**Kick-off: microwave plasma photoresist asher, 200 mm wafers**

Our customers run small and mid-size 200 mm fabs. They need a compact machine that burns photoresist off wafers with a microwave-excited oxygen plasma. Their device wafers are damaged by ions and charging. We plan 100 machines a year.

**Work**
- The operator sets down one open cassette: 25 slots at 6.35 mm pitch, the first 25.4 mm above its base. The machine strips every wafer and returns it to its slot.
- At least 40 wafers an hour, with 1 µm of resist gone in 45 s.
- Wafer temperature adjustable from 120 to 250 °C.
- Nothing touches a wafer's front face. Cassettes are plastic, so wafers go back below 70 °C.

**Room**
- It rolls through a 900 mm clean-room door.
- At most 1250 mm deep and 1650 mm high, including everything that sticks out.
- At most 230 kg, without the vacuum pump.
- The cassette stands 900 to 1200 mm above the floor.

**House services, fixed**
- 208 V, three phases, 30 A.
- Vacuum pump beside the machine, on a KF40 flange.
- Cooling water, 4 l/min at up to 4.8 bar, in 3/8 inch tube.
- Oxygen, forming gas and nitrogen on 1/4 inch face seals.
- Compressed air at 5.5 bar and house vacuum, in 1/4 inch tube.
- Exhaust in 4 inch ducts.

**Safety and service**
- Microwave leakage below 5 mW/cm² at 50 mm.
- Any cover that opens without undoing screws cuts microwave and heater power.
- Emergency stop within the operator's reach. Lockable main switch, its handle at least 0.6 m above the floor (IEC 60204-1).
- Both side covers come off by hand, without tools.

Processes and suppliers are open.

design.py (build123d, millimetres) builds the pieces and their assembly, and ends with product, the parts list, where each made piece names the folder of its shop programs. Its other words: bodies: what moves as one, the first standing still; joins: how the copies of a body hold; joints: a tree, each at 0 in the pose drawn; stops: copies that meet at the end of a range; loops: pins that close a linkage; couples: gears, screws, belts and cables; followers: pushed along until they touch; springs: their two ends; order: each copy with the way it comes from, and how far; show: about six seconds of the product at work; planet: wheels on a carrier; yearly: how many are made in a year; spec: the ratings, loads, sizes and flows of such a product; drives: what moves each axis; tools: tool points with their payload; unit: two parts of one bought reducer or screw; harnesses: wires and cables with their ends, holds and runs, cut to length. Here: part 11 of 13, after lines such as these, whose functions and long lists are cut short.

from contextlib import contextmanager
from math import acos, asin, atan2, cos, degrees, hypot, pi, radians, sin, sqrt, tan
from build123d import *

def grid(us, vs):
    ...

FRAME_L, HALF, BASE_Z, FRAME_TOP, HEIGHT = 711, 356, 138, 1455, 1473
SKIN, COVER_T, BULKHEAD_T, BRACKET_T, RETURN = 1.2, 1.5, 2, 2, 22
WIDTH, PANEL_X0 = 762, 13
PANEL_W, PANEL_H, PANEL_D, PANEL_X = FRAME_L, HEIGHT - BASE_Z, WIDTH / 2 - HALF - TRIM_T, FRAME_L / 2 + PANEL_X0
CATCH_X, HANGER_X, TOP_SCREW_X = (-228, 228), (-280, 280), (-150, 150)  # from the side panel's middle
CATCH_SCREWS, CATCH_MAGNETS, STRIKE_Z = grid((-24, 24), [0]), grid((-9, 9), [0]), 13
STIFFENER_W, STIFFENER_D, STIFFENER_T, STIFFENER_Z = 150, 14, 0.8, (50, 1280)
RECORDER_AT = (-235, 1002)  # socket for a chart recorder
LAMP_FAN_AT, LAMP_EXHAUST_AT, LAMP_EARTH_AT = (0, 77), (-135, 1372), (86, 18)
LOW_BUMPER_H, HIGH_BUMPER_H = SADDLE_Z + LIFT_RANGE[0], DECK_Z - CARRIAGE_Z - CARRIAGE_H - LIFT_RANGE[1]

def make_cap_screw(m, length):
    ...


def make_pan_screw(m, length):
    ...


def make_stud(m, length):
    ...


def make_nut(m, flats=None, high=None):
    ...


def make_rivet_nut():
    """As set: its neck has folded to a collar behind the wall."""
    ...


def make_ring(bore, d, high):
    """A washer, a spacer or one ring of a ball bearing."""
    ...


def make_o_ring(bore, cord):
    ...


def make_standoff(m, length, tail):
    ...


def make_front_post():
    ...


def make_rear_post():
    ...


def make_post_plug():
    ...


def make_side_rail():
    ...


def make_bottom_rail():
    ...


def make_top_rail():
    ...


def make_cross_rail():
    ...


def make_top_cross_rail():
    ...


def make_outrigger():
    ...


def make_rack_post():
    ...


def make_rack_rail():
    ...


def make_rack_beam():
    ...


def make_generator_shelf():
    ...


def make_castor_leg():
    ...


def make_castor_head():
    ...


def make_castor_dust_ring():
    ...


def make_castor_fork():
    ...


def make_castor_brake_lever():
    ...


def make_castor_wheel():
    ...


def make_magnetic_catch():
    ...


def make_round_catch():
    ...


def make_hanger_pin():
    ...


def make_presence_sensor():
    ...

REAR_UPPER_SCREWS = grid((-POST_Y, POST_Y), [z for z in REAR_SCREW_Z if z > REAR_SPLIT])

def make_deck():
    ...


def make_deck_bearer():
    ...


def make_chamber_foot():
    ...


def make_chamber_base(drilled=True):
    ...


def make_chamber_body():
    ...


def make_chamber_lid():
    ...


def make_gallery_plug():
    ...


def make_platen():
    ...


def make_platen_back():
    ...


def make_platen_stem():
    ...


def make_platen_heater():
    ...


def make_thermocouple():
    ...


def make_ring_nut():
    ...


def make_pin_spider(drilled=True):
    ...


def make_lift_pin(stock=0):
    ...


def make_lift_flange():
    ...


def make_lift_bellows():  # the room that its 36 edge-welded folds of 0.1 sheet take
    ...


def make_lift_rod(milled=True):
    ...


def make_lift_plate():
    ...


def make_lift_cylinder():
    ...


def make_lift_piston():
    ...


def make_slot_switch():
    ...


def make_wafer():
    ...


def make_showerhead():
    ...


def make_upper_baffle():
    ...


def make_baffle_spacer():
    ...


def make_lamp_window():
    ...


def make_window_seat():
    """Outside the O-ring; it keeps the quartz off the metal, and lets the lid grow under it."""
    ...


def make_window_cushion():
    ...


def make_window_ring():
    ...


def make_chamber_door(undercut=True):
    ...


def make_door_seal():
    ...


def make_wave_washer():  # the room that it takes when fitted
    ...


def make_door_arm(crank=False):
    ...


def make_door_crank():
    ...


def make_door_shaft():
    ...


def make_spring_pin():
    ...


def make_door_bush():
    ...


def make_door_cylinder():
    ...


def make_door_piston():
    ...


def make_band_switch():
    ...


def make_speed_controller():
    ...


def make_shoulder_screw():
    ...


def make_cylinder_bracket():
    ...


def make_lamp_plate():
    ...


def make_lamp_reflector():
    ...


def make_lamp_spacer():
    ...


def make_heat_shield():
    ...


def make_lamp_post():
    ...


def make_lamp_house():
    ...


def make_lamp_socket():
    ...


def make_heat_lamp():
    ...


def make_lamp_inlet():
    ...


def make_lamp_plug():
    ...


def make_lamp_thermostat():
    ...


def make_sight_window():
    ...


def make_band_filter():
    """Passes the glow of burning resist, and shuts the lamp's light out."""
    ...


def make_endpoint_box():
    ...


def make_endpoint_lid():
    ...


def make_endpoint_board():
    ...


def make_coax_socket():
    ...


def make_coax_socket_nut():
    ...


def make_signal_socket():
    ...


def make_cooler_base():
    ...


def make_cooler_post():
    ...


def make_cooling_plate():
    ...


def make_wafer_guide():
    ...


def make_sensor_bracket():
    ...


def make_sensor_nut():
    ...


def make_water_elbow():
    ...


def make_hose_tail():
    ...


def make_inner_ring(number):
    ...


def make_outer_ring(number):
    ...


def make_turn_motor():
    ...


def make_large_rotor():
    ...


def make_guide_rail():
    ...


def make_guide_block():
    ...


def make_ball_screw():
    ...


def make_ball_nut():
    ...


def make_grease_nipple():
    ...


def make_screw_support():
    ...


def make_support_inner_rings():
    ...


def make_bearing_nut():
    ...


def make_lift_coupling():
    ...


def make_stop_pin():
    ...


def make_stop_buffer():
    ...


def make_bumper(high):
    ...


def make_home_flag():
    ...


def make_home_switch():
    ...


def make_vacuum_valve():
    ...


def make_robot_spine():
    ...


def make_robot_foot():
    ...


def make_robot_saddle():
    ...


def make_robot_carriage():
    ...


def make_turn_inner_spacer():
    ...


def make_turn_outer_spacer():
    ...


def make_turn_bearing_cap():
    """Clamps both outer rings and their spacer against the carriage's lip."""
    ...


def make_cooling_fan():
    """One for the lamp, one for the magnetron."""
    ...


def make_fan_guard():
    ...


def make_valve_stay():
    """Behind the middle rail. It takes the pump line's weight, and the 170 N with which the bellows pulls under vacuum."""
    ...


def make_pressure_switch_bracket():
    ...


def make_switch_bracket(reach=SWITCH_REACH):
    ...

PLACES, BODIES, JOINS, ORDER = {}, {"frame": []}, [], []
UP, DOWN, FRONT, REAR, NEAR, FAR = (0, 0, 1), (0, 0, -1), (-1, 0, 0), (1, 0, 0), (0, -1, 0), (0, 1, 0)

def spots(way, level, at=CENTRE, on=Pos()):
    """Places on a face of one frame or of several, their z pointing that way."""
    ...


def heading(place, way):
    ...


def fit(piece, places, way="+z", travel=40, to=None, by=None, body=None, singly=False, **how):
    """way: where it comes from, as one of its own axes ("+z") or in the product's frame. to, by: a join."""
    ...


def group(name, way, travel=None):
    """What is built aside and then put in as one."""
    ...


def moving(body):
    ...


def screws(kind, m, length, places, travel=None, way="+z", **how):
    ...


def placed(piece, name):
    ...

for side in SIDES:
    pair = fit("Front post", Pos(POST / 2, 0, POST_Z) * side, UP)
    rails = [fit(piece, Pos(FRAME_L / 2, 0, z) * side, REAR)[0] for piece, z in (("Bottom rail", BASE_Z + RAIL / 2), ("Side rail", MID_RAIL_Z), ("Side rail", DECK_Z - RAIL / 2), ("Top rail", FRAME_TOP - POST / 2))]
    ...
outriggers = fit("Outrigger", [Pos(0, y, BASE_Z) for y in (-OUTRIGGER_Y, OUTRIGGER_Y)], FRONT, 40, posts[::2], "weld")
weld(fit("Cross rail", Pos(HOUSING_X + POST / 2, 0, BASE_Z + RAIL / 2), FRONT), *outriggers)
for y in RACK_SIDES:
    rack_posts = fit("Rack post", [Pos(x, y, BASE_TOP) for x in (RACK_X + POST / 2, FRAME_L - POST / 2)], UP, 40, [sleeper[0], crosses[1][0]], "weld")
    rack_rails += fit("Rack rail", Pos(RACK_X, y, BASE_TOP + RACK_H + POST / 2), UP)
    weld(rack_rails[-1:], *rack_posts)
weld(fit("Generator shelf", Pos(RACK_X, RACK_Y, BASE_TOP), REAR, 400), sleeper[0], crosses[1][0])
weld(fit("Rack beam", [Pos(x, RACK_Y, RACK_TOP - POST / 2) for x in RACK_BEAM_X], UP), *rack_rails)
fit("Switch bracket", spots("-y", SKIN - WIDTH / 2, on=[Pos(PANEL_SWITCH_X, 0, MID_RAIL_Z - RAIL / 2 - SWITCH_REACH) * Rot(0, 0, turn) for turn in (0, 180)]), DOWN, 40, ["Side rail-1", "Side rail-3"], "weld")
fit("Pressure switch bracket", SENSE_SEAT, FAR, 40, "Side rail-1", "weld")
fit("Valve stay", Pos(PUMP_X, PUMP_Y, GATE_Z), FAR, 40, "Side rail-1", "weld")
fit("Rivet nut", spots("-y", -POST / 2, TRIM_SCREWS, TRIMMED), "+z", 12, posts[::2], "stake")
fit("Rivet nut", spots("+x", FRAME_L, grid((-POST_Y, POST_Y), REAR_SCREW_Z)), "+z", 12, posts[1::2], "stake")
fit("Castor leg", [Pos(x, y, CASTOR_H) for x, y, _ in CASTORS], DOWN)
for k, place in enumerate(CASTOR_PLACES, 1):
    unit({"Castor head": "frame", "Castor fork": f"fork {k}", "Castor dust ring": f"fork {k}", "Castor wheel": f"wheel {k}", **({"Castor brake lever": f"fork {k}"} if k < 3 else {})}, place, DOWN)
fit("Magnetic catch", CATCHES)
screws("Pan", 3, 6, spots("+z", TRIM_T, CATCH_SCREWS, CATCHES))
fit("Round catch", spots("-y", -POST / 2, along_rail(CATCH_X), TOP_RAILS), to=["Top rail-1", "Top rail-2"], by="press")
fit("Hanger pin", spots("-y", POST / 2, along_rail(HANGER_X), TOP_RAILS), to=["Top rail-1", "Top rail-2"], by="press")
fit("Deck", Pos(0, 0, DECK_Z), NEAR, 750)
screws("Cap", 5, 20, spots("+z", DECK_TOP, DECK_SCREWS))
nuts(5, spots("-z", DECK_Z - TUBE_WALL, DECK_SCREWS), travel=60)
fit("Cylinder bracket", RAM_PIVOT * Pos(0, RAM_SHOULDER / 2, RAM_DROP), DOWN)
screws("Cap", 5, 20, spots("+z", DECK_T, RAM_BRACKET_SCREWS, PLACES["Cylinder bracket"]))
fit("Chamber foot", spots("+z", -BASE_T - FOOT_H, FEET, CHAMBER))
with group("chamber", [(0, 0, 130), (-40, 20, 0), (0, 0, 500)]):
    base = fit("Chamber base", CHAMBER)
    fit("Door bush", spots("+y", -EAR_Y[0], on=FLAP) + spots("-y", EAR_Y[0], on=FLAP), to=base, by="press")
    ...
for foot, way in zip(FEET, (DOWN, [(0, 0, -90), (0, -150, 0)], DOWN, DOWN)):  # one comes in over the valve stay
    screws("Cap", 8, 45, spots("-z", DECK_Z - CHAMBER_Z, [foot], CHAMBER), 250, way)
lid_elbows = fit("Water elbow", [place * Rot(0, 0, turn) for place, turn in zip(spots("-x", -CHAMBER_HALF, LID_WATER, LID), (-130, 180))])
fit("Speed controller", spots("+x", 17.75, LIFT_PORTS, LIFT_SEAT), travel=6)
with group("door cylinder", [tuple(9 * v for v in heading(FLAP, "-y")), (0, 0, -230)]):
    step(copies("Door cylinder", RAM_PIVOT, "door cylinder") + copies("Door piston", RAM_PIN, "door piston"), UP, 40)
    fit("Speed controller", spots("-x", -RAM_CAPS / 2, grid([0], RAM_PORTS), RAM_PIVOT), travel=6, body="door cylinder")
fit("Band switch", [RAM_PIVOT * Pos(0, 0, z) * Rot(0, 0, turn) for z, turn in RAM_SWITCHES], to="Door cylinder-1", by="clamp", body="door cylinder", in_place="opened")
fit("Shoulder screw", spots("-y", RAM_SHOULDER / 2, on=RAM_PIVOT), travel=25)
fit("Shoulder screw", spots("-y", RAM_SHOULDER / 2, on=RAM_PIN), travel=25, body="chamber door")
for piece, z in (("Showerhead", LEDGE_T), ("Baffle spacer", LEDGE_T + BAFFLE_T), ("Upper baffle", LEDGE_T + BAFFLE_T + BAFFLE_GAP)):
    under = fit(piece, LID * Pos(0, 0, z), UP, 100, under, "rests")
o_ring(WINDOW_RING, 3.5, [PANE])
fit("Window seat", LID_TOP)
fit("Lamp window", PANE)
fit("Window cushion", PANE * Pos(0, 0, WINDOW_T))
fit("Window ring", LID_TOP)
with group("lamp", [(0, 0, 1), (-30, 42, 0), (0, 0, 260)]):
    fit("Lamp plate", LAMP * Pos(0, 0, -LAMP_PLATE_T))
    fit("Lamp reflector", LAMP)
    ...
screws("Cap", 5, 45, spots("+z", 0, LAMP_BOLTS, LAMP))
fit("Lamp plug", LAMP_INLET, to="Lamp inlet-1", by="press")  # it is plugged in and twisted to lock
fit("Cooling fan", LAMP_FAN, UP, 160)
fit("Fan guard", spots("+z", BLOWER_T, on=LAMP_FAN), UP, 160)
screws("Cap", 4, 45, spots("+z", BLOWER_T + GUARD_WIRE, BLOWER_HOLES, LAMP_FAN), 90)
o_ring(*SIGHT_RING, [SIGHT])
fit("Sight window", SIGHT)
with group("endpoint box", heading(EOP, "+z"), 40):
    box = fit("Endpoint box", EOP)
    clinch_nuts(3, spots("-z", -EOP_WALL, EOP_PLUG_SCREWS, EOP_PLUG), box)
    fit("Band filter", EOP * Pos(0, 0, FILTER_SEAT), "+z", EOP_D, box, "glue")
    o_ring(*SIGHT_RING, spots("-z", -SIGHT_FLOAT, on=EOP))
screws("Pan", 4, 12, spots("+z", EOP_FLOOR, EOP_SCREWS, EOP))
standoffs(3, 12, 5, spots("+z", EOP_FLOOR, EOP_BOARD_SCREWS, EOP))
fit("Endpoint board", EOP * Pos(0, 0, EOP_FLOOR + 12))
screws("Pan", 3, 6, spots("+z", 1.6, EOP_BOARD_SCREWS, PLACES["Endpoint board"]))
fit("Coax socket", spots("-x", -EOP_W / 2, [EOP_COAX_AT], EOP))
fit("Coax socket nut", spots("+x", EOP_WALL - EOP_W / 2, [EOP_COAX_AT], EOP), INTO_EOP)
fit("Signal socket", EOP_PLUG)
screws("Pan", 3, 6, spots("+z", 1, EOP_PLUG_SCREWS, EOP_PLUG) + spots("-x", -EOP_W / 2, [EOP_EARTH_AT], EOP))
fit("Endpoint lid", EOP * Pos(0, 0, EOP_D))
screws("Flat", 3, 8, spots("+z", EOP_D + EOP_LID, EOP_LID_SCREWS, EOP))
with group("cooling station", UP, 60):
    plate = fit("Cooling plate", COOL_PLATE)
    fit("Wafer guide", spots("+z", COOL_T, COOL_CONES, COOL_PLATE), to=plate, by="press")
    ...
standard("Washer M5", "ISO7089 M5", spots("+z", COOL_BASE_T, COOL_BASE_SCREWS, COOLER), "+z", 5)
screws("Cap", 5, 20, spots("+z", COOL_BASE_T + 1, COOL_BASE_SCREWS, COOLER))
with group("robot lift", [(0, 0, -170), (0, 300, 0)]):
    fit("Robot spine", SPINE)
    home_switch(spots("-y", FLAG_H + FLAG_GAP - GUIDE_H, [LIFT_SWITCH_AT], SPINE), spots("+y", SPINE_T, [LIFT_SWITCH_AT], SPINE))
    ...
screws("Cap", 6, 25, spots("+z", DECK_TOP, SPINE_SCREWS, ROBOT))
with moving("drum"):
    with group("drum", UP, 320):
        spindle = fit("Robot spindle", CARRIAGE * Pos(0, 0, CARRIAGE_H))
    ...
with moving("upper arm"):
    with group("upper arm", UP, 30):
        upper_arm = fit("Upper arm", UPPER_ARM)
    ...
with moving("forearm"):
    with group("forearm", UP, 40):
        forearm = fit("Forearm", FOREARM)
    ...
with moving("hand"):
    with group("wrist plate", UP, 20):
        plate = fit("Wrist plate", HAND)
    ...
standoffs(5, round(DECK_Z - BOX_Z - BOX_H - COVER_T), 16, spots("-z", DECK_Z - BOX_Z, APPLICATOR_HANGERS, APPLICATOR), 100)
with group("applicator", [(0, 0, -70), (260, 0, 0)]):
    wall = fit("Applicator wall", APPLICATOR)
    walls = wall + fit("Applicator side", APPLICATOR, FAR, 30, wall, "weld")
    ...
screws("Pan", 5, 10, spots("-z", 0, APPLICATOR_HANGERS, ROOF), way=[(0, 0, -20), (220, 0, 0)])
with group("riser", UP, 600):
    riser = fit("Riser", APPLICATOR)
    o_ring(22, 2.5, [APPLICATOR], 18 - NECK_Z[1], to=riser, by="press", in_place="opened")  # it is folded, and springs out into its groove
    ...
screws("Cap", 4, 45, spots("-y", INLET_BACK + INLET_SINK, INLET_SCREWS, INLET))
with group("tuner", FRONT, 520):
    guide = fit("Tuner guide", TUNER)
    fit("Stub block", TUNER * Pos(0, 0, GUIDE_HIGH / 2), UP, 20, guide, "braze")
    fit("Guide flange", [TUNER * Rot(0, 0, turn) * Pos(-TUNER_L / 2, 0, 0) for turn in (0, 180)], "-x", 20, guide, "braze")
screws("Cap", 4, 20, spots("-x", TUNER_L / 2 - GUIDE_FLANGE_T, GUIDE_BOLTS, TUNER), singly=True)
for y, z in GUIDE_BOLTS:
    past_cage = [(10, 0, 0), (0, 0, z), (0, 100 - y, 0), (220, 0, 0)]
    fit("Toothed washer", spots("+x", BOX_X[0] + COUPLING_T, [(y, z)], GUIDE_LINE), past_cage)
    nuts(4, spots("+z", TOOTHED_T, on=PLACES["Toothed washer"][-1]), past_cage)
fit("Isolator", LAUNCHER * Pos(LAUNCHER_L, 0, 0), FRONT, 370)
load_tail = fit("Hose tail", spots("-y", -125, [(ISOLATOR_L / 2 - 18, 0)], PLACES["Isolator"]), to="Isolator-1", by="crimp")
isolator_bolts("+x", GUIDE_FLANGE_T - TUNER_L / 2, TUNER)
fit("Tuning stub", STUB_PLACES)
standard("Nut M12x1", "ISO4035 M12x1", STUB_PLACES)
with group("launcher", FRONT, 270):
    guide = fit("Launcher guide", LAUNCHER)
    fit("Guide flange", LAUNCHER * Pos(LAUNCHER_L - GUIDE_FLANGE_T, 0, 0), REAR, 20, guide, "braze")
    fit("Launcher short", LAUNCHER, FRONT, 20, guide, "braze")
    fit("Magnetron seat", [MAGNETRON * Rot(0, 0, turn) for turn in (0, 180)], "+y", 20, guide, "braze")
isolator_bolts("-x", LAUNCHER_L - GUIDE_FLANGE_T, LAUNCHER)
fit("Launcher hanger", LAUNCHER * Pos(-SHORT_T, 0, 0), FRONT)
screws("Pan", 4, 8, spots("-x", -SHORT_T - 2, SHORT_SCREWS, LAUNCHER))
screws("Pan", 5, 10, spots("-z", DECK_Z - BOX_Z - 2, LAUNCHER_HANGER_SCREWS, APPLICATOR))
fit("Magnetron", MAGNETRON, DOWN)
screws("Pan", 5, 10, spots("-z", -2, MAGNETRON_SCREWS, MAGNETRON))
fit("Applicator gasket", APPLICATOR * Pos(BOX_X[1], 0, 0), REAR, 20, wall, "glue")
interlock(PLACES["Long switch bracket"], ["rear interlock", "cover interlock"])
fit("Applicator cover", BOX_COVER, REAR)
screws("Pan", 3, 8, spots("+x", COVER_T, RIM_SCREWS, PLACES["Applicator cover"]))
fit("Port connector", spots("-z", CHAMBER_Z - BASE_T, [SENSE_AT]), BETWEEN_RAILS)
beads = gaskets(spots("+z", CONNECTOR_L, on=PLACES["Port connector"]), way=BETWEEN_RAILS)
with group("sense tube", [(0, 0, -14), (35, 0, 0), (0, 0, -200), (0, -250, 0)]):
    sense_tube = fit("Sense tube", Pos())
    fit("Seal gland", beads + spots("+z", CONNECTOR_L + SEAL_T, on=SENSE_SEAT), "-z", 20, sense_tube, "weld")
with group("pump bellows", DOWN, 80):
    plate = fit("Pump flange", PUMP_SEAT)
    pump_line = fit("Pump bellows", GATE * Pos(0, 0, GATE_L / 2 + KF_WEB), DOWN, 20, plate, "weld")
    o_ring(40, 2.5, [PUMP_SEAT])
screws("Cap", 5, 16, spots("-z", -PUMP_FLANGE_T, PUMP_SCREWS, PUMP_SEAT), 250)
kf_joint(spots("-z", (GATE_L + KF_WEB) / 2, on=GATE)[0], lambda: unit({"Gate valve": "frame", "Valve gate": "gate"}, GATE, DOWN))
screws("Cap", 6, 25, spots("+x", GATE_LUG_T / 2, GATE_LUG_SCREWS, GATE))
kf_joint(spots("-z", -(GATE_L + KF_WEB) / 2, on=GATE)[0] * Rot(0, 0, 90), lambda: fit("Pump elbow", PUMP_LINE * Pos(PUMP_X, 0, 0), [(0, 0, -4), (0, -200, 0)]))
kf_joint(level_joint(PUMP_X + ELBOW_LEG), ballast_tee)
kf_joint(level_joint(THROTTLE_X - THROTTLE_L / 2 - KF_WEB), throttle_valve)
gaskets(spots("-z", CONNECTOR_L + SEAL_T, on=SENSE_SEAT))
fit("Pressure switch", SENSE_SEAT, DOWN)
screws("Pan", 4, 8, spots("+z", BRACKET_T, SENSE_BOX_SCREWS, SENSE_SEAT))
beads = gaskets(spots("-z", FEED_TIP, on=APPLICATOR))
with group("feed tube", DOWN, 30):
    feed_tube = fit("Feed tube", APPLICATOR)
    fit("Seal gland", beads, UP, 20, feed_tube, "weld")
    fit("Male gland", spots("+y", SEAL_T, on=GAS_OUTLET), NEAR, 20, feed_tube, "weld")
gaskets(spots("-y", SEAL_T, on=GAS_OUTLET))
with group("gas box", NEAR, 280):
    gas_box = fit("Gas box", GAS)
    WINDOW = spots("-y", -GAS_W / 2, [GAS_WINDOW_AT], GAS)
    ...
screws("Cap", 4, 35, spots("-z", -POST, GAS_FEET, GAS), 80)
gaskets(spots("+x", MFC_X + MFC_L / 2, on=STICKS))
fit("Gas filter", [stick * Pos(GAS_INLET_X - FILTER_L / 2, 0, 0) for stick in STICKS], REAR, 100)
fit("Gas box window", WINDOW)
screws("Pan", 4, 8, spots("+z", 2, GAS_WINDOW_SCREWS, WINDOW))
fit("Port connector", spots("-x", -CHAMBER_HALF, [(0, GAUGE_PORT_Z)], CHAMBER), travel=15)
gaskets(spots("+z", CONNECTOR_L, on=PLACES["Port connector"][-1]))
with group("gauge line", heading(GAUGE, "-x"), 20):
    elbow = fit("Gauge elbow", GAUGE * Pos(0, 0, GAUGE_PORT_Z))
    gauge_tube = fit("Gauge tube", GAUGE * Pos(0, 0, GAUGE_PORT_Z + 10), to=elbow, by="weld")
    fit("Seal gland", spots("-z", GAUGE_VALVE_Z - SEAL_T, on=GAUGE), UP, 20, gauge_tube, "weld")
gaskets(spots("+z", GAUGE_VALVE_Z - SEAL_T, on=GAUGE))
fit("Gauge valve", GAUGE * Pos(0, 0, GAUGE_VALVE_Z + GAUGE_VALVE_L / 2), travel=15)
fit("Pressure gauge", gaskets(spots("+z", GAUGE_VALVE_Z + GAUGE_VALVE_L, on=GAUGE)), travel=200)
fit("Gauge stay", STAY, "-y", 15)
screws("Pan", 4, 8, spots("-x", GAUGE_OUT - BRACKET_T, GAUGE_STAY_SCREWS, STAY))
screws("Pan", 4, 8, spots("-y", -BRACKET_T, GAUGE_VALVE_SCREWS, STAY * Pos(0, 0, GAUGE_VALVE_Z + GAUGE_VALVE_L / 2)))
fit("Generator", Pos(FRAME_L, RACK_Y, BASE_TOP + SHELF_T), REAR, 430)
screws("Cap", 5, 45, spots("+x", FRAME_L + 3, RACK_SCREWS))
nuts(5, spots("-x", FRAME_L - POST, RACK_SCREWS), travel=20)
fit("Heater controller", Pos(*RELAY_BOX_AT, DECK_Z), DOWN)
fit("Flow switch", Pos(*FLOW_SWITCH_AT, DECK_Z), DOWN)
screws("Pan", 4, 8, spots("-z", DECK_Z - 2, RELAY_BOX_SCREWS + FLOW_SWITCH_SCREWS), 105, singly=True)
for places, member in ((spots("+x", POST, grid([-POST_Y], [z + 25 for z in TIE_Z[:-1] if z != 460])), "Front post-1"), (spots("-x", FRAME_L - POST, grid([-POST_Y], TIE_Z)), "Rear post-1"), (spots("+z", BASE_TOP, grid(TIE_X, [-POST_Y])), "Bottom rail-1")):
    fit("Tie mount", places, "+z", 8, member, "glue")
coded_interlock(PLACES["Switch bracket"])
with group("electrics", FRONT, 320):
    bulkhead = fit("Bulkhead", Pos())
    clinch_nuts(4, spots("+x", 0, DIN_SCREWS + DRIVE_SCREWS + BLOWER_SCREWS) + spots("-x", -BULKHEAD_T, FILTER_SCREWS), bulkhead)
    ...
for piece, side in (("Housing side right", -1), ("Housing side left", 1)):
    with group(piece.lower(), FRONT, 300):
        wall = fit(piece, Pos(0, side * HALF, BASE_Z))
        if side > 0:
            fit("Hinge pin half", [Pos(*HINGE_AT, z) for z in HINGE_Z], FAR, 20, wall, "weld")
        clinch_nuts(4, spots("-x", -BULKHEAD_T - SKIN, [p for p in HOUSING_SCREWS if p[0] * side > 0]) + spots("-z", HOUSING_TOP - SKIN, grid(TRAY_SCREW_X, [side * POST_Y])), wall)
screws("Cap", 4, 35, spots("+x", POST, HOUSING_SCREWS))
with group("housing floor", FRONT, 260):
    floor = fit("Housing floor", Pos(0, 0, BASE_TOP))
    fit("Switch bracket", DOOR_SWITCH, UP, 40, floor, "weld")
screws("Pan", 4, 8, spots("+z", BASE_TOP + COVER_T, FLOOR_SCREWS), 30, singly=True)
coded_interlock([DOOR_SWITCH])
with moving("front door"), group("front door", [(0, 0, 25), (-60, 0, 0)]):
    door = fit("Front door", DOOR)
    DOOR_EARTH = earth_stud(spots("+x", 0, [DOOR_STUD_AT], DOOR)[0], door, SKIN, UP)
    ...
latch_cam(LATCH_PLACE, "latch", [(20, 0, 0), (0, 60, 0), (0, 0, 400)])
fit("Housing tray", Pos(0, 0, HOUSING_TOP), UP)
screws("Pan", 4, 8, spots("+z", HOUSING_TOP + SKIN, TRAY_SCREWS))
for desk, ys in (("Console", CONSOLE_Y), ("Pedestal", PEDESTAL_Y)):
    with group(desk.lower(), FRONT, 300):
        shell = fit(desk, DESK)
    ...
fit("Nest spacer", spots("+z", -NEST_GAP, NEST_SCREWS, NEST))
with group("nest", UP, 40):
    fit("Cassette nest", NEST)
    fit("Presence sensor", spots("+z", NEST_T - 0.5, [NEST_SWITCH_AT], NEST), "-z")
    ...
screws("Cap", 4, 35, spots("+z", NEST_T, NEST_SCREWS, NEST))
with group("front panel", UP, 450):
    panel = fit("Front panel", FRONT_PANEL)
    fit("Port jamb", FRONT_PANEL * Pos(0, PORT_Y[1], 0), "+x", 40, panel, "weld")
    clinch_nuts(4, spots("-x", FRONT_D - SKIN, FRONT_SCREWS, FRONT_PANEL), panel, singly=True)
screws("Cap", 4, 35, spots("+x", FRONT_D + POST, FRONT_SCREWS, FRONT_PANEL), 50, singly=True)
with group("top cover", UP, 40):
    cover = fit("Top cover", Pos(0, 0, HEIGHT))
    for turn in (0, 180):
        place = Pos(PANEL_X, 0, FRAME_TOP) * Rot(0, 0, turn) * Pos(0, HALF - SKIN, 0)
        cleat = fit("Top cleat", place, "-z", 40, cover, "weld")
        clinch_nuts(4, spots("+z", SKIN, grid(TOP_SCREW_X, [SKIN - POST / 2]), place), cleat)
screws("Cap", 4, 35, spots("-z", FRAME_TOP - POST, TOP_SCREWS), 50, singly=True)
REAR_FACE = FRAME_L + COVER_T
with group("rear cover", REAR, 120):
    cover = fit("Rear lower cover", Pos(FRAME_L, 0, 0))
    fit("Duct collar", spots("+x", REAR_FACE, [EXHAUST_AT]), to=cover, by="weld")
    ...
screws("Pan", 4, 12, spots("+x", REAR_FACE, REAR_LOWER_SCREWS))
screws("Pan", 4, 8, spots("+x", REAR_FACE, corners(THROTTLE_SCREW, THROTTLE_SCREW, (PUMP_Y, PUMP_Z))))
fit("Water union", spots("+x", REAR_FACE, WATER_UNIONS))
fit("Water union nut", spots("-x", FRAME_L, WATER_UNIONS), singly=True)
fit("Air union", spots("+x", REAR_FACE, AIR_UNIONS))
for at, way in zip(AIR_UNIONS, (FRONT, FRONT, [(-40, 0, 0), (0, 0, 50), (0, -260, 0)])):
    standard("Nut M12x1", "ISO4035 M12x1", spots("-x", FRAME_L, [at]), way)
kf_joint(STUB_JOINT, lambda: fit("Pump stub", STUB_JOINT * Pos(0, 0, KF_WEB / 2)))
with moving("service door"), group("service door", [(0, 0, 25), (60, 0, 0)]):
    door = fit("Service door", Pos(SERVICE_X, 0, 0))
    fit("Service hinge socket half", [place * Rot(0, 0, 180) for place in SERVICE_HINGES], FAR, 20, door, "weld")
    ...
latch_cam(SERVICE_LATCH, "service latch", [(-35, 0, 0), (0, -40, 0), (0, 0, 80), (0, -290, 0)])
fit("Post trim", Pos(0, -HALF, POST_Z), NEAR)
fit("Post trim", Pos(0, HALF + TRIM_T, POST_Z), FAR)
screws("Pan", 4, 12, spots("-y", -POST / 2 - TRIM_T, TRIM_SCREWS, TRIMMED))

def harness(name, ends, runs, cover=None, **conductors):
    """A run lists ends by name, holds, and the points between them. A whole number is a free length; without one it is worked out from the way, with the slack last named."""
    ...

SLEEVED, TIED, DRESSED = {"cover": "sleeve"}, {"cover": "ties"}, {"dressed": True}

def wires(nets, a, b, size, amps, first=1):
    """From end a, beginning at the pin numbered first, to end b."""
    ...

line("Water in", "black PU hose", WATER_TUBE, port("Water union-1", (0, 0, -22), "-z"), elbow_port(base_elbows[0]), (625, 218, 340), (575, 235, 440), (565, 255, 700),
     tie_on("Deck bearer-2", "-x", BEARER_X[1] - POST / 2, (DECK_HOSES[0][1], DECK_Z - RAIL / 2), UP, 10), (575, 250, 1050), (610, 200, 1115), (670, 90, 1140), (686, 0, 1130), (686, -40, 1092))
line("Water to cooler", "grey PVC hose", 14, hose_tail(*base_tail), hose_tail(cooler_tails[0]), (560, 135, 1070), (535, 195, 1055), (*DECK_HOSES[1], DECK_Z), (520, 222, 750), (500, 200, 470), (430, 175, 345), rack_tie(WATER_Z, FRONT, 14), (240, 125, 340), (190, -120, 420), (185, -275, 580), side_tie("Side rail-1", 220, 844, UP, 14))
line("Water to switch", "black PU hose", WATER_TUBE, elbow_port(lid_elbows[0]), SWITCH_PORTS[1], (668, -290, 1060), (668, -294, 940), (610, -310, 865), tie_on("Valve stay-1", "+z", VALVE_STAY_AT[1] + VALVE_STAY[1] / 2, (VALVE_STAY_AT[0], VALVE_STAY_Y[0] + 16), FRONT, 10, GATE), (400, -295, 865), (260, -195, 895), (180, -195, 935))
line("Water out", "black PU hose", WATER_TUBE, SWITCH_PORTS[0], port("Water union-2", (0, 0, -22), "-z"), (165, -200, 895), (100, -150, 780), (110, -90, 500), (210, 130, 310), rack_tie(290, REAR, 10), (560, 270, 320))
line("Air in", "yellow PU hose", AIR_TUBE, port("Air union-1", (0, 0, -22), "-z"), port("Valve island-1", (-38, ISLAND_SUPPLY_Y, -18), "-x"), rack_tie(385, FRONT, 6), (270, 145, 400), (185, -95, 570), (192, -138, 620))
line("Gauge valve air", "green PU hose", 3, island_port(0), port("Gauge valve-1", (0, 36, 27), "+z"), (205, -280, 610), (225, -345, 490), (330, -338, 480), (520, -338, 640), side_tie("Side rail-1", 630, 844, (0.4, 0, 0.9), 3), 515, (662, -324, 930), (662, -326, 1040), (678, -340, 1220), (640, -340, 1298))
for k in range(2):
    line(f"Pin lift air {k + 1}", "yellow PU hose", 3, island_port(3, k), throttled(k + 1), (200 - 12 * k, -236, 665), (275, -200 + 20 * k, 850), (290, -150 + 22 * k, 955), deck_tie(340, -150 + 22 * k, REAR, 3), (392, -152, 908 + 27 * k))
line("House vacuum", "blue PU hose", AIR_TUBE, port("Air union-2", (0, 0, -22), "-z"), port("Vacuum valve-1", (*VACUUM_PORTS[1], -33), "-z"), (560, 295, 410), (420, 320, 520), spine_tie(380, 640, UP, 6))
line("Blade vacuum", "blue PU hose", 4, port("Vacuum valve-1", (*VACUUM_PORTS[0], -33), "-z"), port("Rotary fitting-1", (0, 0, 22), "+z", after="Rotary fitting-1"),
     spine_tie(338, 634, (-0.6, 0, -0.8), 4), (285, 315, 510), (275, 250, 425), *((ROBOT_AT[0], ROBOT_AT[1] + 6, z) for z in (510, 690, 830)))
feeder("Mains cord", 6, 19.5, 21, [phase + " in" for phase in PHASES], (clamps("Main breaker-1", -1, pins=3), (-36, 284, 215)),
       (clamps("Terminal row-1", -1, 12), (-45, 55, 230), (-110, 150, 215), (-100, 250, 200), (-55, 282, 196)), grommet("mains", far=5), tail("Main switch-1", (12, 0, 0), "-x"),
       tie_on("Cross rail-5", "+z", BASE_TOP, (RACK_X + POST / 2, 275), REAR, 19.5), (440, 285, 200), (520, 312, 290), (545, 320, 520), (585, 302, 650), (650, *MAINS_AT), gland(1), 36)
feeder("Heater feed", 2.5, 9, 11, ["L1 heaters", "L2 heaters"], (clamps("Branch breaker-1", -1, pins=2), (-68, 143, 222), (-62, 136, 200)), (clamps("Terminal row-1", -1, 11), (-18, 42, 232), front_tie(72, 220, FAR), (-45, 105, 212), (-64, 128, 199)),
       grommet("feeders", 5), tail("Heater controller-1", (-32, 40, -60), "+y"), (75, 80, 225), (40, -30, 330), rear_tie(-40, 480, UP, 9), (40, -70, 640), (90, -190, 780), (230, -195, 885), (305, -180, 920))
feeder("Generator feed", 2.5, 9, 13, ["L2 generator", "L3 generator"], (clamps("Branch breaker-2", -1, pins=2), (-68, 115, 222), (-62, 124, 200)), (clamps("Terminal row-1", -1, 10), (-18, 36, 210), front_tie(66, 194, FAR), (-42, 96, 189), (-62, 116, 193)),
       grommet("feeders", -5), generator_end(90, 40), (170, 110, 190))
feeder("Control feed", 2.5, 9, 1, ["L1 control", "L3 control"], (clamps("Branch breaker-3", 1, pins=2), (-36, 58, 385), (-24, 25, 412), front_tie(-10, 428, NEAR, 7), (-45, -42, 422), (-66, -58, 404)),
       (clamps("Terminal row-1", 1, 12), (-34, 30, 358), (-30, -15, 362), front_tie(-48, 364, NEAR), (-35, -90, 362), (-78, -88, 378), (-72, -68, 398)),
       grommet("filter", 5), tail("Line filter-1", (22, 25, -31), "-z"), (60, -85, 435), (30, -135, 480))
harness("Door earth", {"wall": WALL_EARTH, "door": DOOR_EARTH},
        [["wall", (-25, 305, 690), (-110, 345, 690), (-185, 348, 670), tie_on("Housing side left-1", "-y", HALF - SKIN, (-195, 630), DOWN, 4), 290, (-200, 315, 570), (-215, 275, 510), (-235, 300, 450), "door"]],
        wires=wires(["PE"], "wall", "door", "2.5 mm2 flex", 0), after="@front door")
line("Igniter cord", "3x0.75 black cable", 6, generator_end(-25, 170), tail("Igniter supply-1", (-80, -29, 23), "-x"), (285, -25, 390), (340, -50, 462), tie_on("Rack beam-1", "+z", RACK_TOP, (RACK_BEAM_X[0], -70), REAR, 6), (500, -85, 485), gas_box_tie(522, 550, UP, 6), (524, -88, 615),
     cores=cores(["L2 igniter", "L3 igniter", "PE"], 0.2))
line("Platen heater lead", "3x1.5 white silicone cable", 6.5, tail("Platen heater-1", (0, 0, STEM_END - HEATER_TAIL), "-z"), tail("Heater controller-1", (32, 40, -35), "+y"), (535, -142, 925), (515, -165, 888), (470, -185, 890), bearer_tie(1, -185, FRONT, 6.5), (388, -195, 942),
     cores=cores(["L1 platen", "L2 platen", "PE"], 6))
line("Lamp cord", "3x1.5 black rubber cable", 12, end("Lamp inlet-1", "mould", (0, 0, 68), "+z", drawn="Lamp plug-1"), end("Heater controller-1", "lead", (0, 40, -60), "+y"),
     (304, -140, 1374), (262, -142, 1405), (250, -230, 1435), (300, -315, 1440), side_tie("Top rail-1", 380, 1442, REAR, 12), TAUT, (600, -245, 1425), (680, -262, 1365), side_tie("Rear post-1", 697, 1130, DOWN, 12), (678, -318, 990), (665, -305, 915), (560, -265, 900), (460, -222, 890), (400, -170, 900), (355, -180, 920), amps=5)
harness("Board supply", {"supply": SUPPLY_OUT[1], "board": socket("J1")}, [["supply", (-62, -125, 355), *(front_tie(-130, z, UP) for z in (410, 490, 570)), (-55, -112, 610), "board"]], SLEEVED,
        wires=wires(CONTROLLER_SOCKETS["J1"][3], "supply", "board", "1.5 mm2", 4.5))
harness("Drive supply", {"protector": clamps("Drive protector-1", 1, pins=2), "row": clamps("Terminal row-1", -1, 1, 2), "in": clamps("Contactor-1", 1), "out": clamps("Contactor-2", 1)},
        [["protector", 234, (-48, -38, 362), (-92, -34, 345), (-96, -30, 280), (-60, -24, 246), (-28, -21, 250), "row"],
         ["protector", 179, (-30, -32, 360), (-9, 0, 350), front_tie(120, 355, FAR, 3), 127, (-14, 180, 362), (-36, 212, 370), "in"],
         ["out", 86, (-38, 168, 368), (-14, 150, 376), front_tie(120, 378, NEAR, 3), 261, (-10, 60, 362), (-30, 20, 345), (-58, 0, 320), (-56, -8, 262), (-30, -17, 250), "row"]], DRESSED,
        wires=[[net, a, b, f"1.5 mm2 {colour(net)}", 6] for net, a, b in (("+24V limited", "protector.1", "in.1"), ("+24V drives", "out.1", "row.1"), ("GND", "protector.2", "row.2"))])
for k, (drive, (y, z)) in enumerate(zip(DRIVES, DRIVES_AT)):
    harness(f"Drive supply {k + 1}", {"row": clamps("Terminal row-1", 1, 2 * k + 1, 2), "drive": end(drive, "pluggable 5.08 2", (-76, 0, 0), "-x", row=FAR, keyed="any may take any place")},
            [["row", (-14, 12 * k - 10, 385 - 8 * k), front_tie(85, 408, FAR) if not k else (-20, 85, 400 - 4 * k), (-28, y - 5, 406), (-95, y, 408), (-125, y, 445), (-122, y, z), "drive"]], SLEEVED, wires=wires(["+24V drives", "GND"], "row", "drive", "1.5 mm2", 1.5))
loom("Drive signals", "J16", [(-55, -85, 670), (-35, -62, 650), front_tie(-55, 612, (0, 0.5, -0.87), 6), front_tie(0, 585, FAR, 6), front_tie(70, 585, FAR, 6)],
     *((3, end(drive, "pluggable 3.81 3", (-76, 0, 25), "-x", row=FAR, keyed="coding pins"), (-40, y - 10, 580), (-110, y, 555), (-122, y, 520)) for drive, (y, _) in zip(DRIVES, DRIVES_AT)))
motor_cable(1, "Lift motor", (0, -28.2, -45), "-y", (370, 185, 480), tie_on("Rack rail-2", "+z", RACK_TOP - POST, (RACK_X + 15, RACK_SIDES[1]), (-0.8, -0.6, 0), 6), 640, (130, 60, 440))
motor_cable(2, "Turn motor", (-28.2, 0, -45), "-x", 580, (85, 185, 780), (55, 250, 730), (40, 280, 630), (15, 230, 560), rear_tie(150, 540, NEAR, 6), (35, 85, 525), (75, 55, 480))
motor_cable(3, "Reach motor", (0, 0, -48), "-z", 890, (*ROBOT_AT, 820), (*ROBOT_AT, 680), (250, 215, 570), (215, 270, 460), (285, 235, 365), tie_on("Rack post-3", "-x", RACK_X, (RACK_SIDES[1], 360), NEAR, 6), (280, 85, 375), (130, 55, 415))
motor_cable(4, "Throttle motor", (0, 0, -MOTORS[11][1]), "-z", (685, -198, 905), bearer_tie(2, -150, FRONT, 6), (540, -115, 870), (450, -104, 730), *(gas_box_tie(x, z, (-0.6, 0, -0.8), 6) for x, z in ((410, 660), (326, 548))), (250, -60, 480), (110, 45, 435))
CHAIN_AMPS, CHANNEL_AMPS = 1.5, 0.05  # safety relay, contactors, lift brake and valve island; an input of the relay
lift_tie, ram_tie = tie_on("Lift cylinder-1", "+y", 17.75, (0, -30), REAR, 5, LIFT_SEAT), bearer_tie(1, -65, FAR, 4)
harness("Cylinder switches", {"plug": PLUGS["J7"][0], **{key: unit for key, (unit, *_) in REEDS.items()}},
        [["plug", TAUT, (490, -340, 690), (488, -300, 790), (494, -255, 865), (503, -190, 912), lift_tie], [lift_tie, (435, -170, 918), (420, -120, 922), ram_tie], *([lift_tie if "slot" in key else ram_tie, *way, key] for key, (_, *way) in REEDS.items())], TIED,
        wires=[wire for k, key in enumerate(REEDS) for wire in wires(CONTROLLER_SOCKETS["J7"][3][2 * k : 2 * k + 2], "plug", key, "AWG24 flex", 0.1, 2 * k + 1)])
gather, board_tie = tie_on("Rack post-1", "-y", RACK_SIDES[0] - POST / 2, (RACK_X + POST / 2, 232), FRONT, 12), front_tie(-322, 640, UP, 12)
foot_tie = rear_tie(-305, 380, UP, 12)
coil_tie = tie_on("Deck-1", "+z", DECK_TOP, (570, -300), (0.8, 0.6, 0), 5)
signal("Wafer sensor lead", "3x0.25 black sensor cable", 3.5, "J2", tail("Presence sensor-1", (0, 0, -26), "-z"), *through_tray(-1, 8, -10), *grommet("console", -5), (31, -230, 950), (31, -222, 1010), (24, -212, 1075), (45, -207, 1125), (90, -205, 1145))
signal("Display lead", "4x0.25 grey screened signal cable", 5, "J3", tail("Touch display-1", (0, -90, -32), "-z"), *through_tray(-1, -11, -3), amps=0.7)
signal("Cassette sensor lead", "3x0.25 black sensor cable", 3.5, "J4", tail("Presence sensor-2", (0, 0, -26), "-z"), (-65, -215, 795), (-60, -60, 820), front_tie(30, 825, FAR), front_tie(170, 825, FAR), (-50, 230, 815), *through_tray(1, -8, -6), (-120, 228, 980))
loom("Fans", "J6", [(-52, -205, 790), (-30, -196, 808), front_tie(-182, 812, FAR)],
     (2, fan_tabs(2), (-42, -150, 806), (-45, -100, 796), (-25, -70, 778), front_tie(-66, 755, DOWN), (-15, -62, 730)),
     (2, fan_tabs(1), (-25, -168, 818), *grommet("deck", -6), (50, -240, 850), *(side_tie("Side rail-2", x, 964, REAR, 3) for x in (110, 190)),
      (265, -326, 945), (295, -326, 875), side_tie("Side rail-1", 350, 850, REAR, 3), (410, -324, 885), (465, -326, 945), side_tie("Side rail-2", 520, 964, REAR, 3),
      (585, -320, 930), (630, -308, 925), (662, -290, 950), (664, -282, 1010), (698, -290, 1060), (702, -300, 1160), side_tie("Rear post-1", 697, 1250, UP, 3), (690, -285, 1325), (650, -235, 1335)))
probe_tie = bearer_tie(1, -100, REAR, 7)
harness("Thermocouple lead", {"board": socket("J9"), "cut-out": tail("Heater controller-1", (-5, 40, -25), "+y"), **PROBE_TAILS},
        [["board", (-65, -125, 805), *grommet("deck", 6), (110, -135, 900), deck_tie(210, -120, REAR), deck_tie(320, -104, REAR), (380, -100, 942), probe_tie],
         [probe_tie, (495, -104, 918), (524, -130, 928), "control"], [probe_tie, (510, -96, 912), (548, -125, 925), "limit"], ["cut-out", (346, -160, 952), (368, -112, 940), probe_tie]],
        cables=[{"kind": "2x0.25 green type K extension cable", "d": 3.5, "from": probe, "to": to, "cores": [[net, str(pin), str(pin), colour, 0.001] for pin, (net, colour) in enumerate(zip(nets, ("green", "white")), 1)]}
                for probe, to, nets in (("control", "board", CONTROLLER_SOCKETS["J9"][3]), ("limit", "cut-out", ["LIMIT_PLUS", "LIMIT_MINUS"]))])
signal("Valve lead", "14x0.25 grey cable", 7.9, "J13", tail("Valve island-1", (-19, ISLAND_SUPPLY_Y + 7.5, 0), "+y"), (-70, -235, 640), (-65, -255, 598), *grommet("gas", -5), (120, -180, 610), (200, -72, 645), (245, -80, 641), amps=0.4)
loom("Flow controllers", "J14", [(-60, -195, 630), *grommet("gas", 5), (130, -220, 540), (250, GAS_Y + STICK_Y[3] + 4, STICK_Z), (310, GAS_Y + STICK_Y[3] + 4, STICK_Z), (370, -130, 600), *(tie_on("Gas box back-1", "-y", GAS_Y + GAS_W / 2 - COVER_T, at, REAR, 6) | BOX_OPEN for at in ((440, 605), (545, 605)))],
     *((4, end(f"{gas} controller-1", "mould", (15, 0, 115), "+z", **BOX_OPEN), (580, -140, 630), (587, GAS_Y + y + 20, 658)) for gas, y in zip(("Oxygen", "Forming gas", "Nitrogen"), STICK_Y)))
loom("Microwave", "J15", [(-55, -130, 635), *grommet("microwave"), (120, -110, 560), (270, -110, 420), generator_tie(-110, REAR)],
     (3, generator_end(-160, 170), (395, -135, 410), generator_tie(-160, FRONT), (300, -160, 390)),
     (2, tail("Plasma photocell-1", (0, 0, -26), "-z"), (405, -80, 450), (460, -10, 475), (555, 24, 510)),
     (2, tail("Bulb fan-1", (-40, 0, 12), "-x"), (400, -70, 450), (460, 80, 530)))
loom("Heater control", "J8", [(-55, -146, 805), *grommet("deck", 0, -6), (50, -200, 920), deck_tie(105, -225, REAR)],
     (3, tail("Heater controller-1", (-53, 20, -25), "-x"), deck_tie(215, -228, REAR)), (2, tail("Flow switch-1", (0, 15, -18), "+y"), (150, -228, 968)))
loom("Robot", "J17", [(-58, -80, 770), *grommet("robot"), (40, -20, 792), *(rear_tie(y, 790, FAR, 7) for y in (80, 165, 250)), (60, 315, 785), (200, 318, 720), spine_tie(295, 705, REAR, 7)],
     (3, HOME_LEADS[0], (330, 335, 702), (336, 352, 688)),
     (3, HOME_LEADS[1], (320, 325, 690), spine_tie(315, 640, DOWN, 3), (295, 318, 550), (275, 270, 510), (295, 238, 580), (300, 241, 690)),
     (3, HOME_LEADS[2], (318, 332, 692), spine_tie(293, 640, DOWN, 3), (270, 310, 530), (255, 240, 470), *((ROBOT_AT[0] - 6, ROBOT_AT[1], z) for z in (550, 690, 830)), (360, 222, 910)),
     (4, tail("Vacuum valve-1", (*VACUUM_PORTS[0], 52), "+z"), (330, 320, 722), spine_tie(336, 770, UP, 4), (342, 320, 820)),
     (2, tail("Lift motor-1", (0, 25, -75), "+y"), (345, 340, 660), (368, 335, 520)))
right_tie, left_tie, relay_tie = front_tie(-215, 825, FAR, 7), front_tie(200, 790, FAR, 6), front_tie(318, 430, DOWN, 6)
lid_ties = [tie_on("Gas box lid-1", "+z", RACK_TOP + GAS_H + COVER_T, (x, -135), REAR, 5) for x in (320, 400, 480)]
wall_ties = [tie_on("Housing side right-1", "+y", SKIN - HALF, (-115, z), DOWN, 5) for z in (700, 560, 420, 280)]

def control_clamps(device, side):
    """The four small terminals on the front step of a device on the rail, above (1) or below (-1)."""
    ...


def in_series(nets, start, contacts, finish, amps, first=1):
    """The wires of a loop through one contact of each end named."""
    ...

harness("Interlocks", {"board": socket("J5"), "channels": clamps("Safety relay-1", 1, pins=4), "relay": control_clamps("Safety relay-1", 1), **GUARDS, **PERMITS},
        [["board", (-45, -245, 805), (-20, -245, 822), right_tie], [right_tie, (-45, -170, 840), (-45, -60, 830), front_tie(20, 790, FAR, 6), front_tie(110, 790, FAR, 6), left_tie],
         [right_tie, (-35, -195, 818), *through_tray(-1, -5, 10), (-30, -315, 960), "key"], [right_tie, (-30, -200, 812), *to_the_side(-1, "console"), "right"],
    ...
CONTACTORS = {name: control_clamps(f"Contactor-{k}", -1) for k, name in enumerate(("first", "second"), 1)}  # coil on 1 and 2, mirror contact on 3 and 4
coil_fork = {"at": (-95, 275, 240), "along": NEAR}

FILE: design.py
harness("Contactor control", {"relay": control_clamps("Safety relay-1", -1), **CONTACTORS},
        [["relay", 68, (-99, 316, 248), coil_fork], [coil_fork, 62, (-91, 240, 248), "first"], [coil_fork, 110, (-92, 230, 236), (-90, 194, 246), "second"]], DRESSED,
        wires=[*(wire for a, b in (("relay", "first"), ("first", "second")) for wire in wires(["COILS", "GND"], a, b, "AWG22", 0.5)), *in_series([f"FEEDBACK{k}" for k in range(3)], "relay.3", CONTACTORS, "relay.4", CHANNEL_AMPS, 3)])

# ---- The last covers
with group("rear upper cover", REAR, 40):
    cover = fit("Rear upper cover", Pos(FRAME_L, 0, 0))
    fit("Duct collar", spots("+x", REAR_FACE, [LAMP_EXHAUST_AT]), to=cover, by="weld")
    fit("Coax socket", spots("+x", REAR_FACE, [RECORDER_AT]))
    fit("Coax socket nut", spots("-x", FRAME_L, [RECORDER_AT]))
screws("Pan", 4, 12, spots("+x", REAR_FACE, REAR_UPPER_SCREWS))
for name, turn, sensor in zip(("right panel", "left panel"), (0, 180), PLACES["Interlock sensor"]):
    place = Pos(PANEL_X, 0, BASE_Z) * Rot(0, 0, turn) * Pos(0, -WIDTH / 2, 0)
    with moving(name), group(name, heading(place, "-y"), 60):
        panel = fit("Side panel", place)
        fit("Panel stiffener", place * Pos(0, SKIN, STIFFENER_Z[0]), "+y", 40, panel, "weld")  # spot welds
        fit("Hanger strip", place, "+y", 40, panel, "weld")
        fit("Interlock magnet", sensor, "-z", 30, panel, "glue")
        fit("Catch strike", spots("+y", SKIN, grid(CATCH_X, [STRIKE_Z]), place))
        screws("Pan", 4, 8, spots("-y", 0, grid(CATCH_X, [STRIKE_Z]), place))


if __name__ == "__main__":
    assembly = Compound(children=[
        *placed(make_front_post(), "Front post"),  # Front post
        *placed(make_bottom_rail(), "Bottom rail"),  # Bottom rail
        *placed(make_side_rail(), "Side rail"),  # Side rail
        *placed(make_top_rail(), "Top rail"),  # Top rail
        *placed(make_rear_post(), "Rear post"),  # Rear post
        *placed(make_post_plug(), "Post plug"),  # Post plug
        *placed(make_cross_rail(), "Cross rail"),  # Cross rail
        *placed(make_top_cross_rail(), "Top cross rail"),  # Top cross rail
        *placed(make_deck_bearer(), "Deck bearer"),  # Deck bearer
        *placed(make_outrigger(), "Outrigger"),  # Outrigger
        *placed(make_rack_post(), "Rack post"),  # Rack post
        *placed(make_rack_rail(), "Rack rail"),  # Rack rail
        *placed(make_generator_shelf(), "Generator shelf"),  # Generator shelf
        *placed(make_rack_beam(), "Rack beam"),  # Rack beam
        *placed(make_switch_bracket(), "Switch bracket"),  # Switch bracket
        *placed(make_pressure_switch_bracket(), "Pressure switch bracket"),  # Pressure switch bracket
        *placed(make_valve_stay(), "Valve stay"),  # Valve stay
        *placed(make_castor_leg(), "Castor leg"),  # Castor leg
        *placed(make_rivet_nut(), "Rivet nut"),  # Rivet nut
        *placed(make_castor_head(), "Castor head"),  # Castor head
        *placed(make_castor_fork(), "Castor fork"),  # Castor fork
        *placed(make_castor_dust_ring(), "Castor dust ring"),  # Castor dust ring
        *placed(make_castor_wheel(), "Castor wheel"),  # Castor wheel
        *placed(make_castor_brake_lever(), "Castor brake lever"),  # Castor brake lever
        *placed(make_magnetic_catch(), "Magnetic catch"),  # Magnetic catch
        *placed(make_pan_screw(3, 6), "Pan screw M3x6"),  # Pan screw M3x6
        *placed(make_round_catch(), "Round catch"),  # Round catch
        *placed(make_hanger_pin(), "Hanger pin"),  # Hanger pin
        *placed(make_deck(), "Deck"),  # Deck
        *placed(make_cap_screw(6, 25), "Cap screw M6x25"),  # Cap screw M6x25
        *placed(make_cylinder_bracket(), "Cylinder bracket"),  # Cylinder bracket
        *placed(make_cap_screw(5, 20), "Cap screw M5x20"),  # Cap screw M5x20
        *placed(make_chamber_foot(), "Chamber foot"),  # Chamber foot
        *placed(make_chamber_base(), "Chamber base"),  # Chamber base
        *placed(make_door_bush(), "Door bush"),  # Door bush
        *placed(make_lift_flange(), "Lift flange"),  # Lift flange
        *placed(make_lift_bellows(), "Lift bellows"),  # Lift bellows
        *placed(make_lift_rod(), "Lift rod"),  # Lift rod
        *placed(make_o_ring(14, 2.5), "O-ring 14x2.5"),  # O-ring 14x2.5
        *placed(make_standoff(5, 58, 16), "Standoff M5x58"),  # Standoff M5x58
        *placed(make_lift_plate(), "Lift plate"),  # Lift plate
        *placed(make_lift_cylinder(), "Lift cylinder"),  # Lift cylinder
        *placed(make_lift_piston(), "Lift piston"),  # Lift piston
        *placed(make_slot_switch(), "Slot switch"),  # Slot switch
        *placed(make_cap_screw(5, 16), "Cap screw M5x16"),  # Cap screw M5x16
        *placed(make_pin_spider(), "Pin spider"),  # Pin spider
        *placed(make_lift_pin(), "Lift pin"),  # Lift pin
        *placed(make_o_ring(34, 2.5), "O-ring 34x2.5"),  # O-ring 34x2.5
        *placed(make_platen(), "Platen"),  # Platen
        *placed(make_platen_heater(), "Platen heater"),  # Platen heater
        *placed(make_platen_back(), "Platen back"),  # Platen back
        *placed(make_platen_stem(), "Platen stem"),  # Platen stem
        *placed(make_thermocouple(), "Thermocouple"),  # Thermocouple
        *placed(make_ring_nut(), "Ring nut"),  # Ring nut
        *placed(make_o_ring(250, 3.5), "O-ring 250x3.5"),  # O-ring 250x3.5
        *placed(make_chamber_body(), "Chamber body"),  # Chamber body
        *placed(make_wafer(), "Wafer"),  # Wafer
        *placed(make_door_arm(), "Door arm"),  # Door arm
        *placed(make_door_crank(), "Door crank"),  # Door crank
        *placed(make_door_shaft(), "Door shaft"),  # Door shaft
        *placed(make_spring_pin(), "Spring pin"),  # Spring pin
        *placed(make_chamber_door(), "Chamber door"),  # Chamber door
        *placed(make_door_seal(), "Door seal"),  # Door seal
        *placed(make_wave_washer(), "Wave washer"),  # Wave washer
        *placed(make_cap_screw(4, 16), "Cap screw M4x16"),  # Cap screw M4x16
        *placed(make_chamber_lid(), "Chamber lid"),  # Chamber lid
        *placed(make_gallery_plug(), "Gallery plug"),  # Gallery plug
        *placed(make_cap_screw(8, 45), "Cap screw M8x45"),  # Cap screw M8x45
        *placed(make_water_elbow(), "Water elbow"),  # Water elbow
        *placed(make_hose_tail(), "Hose tail"),  # Hose tail
        *placed(make_door_cylinder(), "Door cylinder"),  # Door cylinder
        *placed(make_door_piston(), "Door piston"),  # Door piston
        *placed(make_band_switch(), "Band switch"),  # Band switch
        *placed(make_speed_controller(), "Speed controller"),  # Speed controller
        *placed(make_shoulder_screw(), "Shoulder screw"),  # Shoulder screw
        *placed(make_showerhead(), "Showerhead"),  # Showerhead
        *placed(make_baffle_spacer(), "Baffle spacer"),  # Baffle spacer
        *placed(make_upper_baffle(), "Upper baffle"),  # Upper baffle
        *placed(make_o_ring(240, 3.5), "O-ring 240x3.5"),  # O-ring 240x3.5
        *placed(make_lamp_window(), "Lamp window"),  # Lamp window
        *placed(make_window_seat(), "Window seat"),  # Window seat
        *placed(make_window_cushion(), "Window cushion"),  # Window cushion
        *placed(make_window_ring(), "Window ring"),  # Window ring
        *placed(make_lamp_plate(), "Lamp plate"),  # Lamp plate
        *placed(make_lamp_reflector(), "Lamp reflector"),  # Lamp reflector
        *placed(make_stud(8, 100), "Stud M8x100"),  # Stud M8x100
        *placed(make_stud(8, 75), "Stud M8x75"),  # Stud M8x75
        *placed(make_lamp_spacer(), "Lamp spacer"),  # Lamp spacer
        *placed(make_heat_shield(), "Heat shield"),  # Heat shield
        *placed(make_lamp_post(), "Lamp post"),  # Lamp post
        *placed(make_lamp_house(), "Lamp house"),  # Lamp house
        *placed(make_lamp_thermostat(), "Lamp thermostat"),  # Lamp thermostat
        *placed(make_nut(4), "Nut M4"),  # Nut M4
        *placed(make_lamp_inlet(), "Lamp inlet"),  # Lamp inlet
        *placed(make_lamp_socket(), "Lamp socket"),  # Lamp socket
        *placed(make_pan_screw(4, 8), "Pan screw M4x8"),  # Pan screw M4x8
        *placed(make_heat_lamp(), "Heat lamp"),  # Heat lamp
        *placed(make_cap_screw(5, 45), "Cap screw M5x45"),  # Cap screw M5x45
        *placed(make_lamp_plug(), "Lamp plug"),  # Lamp plug
        *placed(make_cooling_fan(), "Cooling fan"),  # Cooling fan
        *placed(make_fan_guard(), "Fan guard"),  # Fan guard
        *placed(make_sight_window(), "Sight window"),  # Sight window
        *placed(make_band_filter(), "Band filter"),  # Band filter
        *placed(make_endpoint_box(), "Endpoint box"),  # Endpoint box
        *placed(make_endpoint_board(), "Endpoint board"),  # Endpoint board
        *placed(make_coax_socket(), "Coax socket"),  # Coax socket
        *placed(make_coax_socket_nut(), "Coax socket nut"),  # Coax socket nut
        *placed(make_signal_socket(), "Signal socket"),  # Signal socket
        *placed(make_endpoint_lid(), "Endpoint lid"),  # Endpoint lid
        *placed(make_cooling_plate(), "Cooling plate"),  # Cooling plate
        *placed(make_wafer_guide(), "Wafer guide"),  # Wafer guide
        *placed(make_cooler_post(), "Cooler post"),  # Cooler post
        *placed(make_cooler_base(), "Cooler base"),  # Cooler base
        *placed(make_sensor_bracket(), "Sensor bracket"),  # Sensor bracket
        *placed(make_presence_sensor(), "Presence sensor"),  # Presence sensor
        *placed(make_sensor_nut(), "Sensor nut"),  # Sensor nut
        *placed(make_pan_screw(3, 8), "Pan screw M3x8"),  # Pan screw M3x8
        *placed(make_robot_spine(), "Robot spine"),  # Robot spine
        *placed(make_stop_buffer(), "Stop buffer"),  # Stop buffer
        *placed(make_bumper(LOW_BUMPER_H), "Low bumper"),  # Low bumper
        *placed(make_bumper(HIGH_BUMPER_H), "High bumper"),  # High bumper
        *placed(make_home_switch(), "Home switch"),  # Home switch
        *placed(make_vacuum_valve(), "Vacuum valve"),  # Vacuum valve
        *placed(make_guide_rail(), "Guide rail"),  # Guide rail
        *placed(make_guide_block(), "Guide block"),  # Guide block
        *placed(make_robot_saddle(), "Robot saddle"),  # Robot saddle
        *placed(make_stop_pin(), "Stop pin"),  # Stop pin
        *placed(make_home_flag(), "Home flag"),  # Home flag
        *placed(make_cap_screw(3, 16), "Cap screw M3x16"),  # Cap screw M3x16
        *placed(make_robot_carriage(), "Robot carriage"),  # Robot carriage
        *placed(make_cap_screw(6, 60), "Cap screw M6x60"),  # Cap screw M6x60
        *placed(make_inner_ring(6006), "Bearing 6006 inner ring"),  # Bearing 6006 inner ring
        *placed(make_outer_ring(6006), "Bearing 6006 outer ring"),  # Bearing 6006 outer ring
        *placed(make_turn_outer_spacer(), "Turn outer spacer"),  # Turn outer spacer
        *placed(make_turn_inner_spacer(), "Turn inner spacer"),  # Turn inner spacer
        *placed(make_turn_bearing_cap(), "Turn bearing cap"),  # Turn bearing cap
        *placed(make_ball_screw(), "Ball screw"),  # Ball screw
        *placed(make_ball_nut(), "Ball nut"),  # Ball nut
        *placed(make_cap_screw(4, 20), "Cap screw M4x20"),  # Cap screw M4x20
        *placed(make_grease_nipple(), "Grease nipple"),  # Grease nipple
        *placed(make_turn_motor(), "Turn motor"),  # Turn motor
        *placed(make_large_rotor(), "Turn motor rotor"),  # Turn motor rotor
        *placed(make_ring(5.3, 10, 1), "Washer M5"),  # Washer M5
        *placed(make_nut(5), "Nut M5"),  # Nut M5
        *placed(make_robot_foot(), "Robot foot"),  # Robot foot
        *placed(make_screw_support(), "Screw support"),  # Screw support
        *placed(make_support_inner_rings(), "Support inner rings"),  # Support inner rings
        *placed(make_bearing_nut(), "Bearing nut"),  # Bearing nut
        *placed(make_lift_coupling(), "Lift coupling"),  # Lift coupling
        *placed(make_standoff(5, 50, 10), "Standoff M5x50"),  # Standoff M5x50
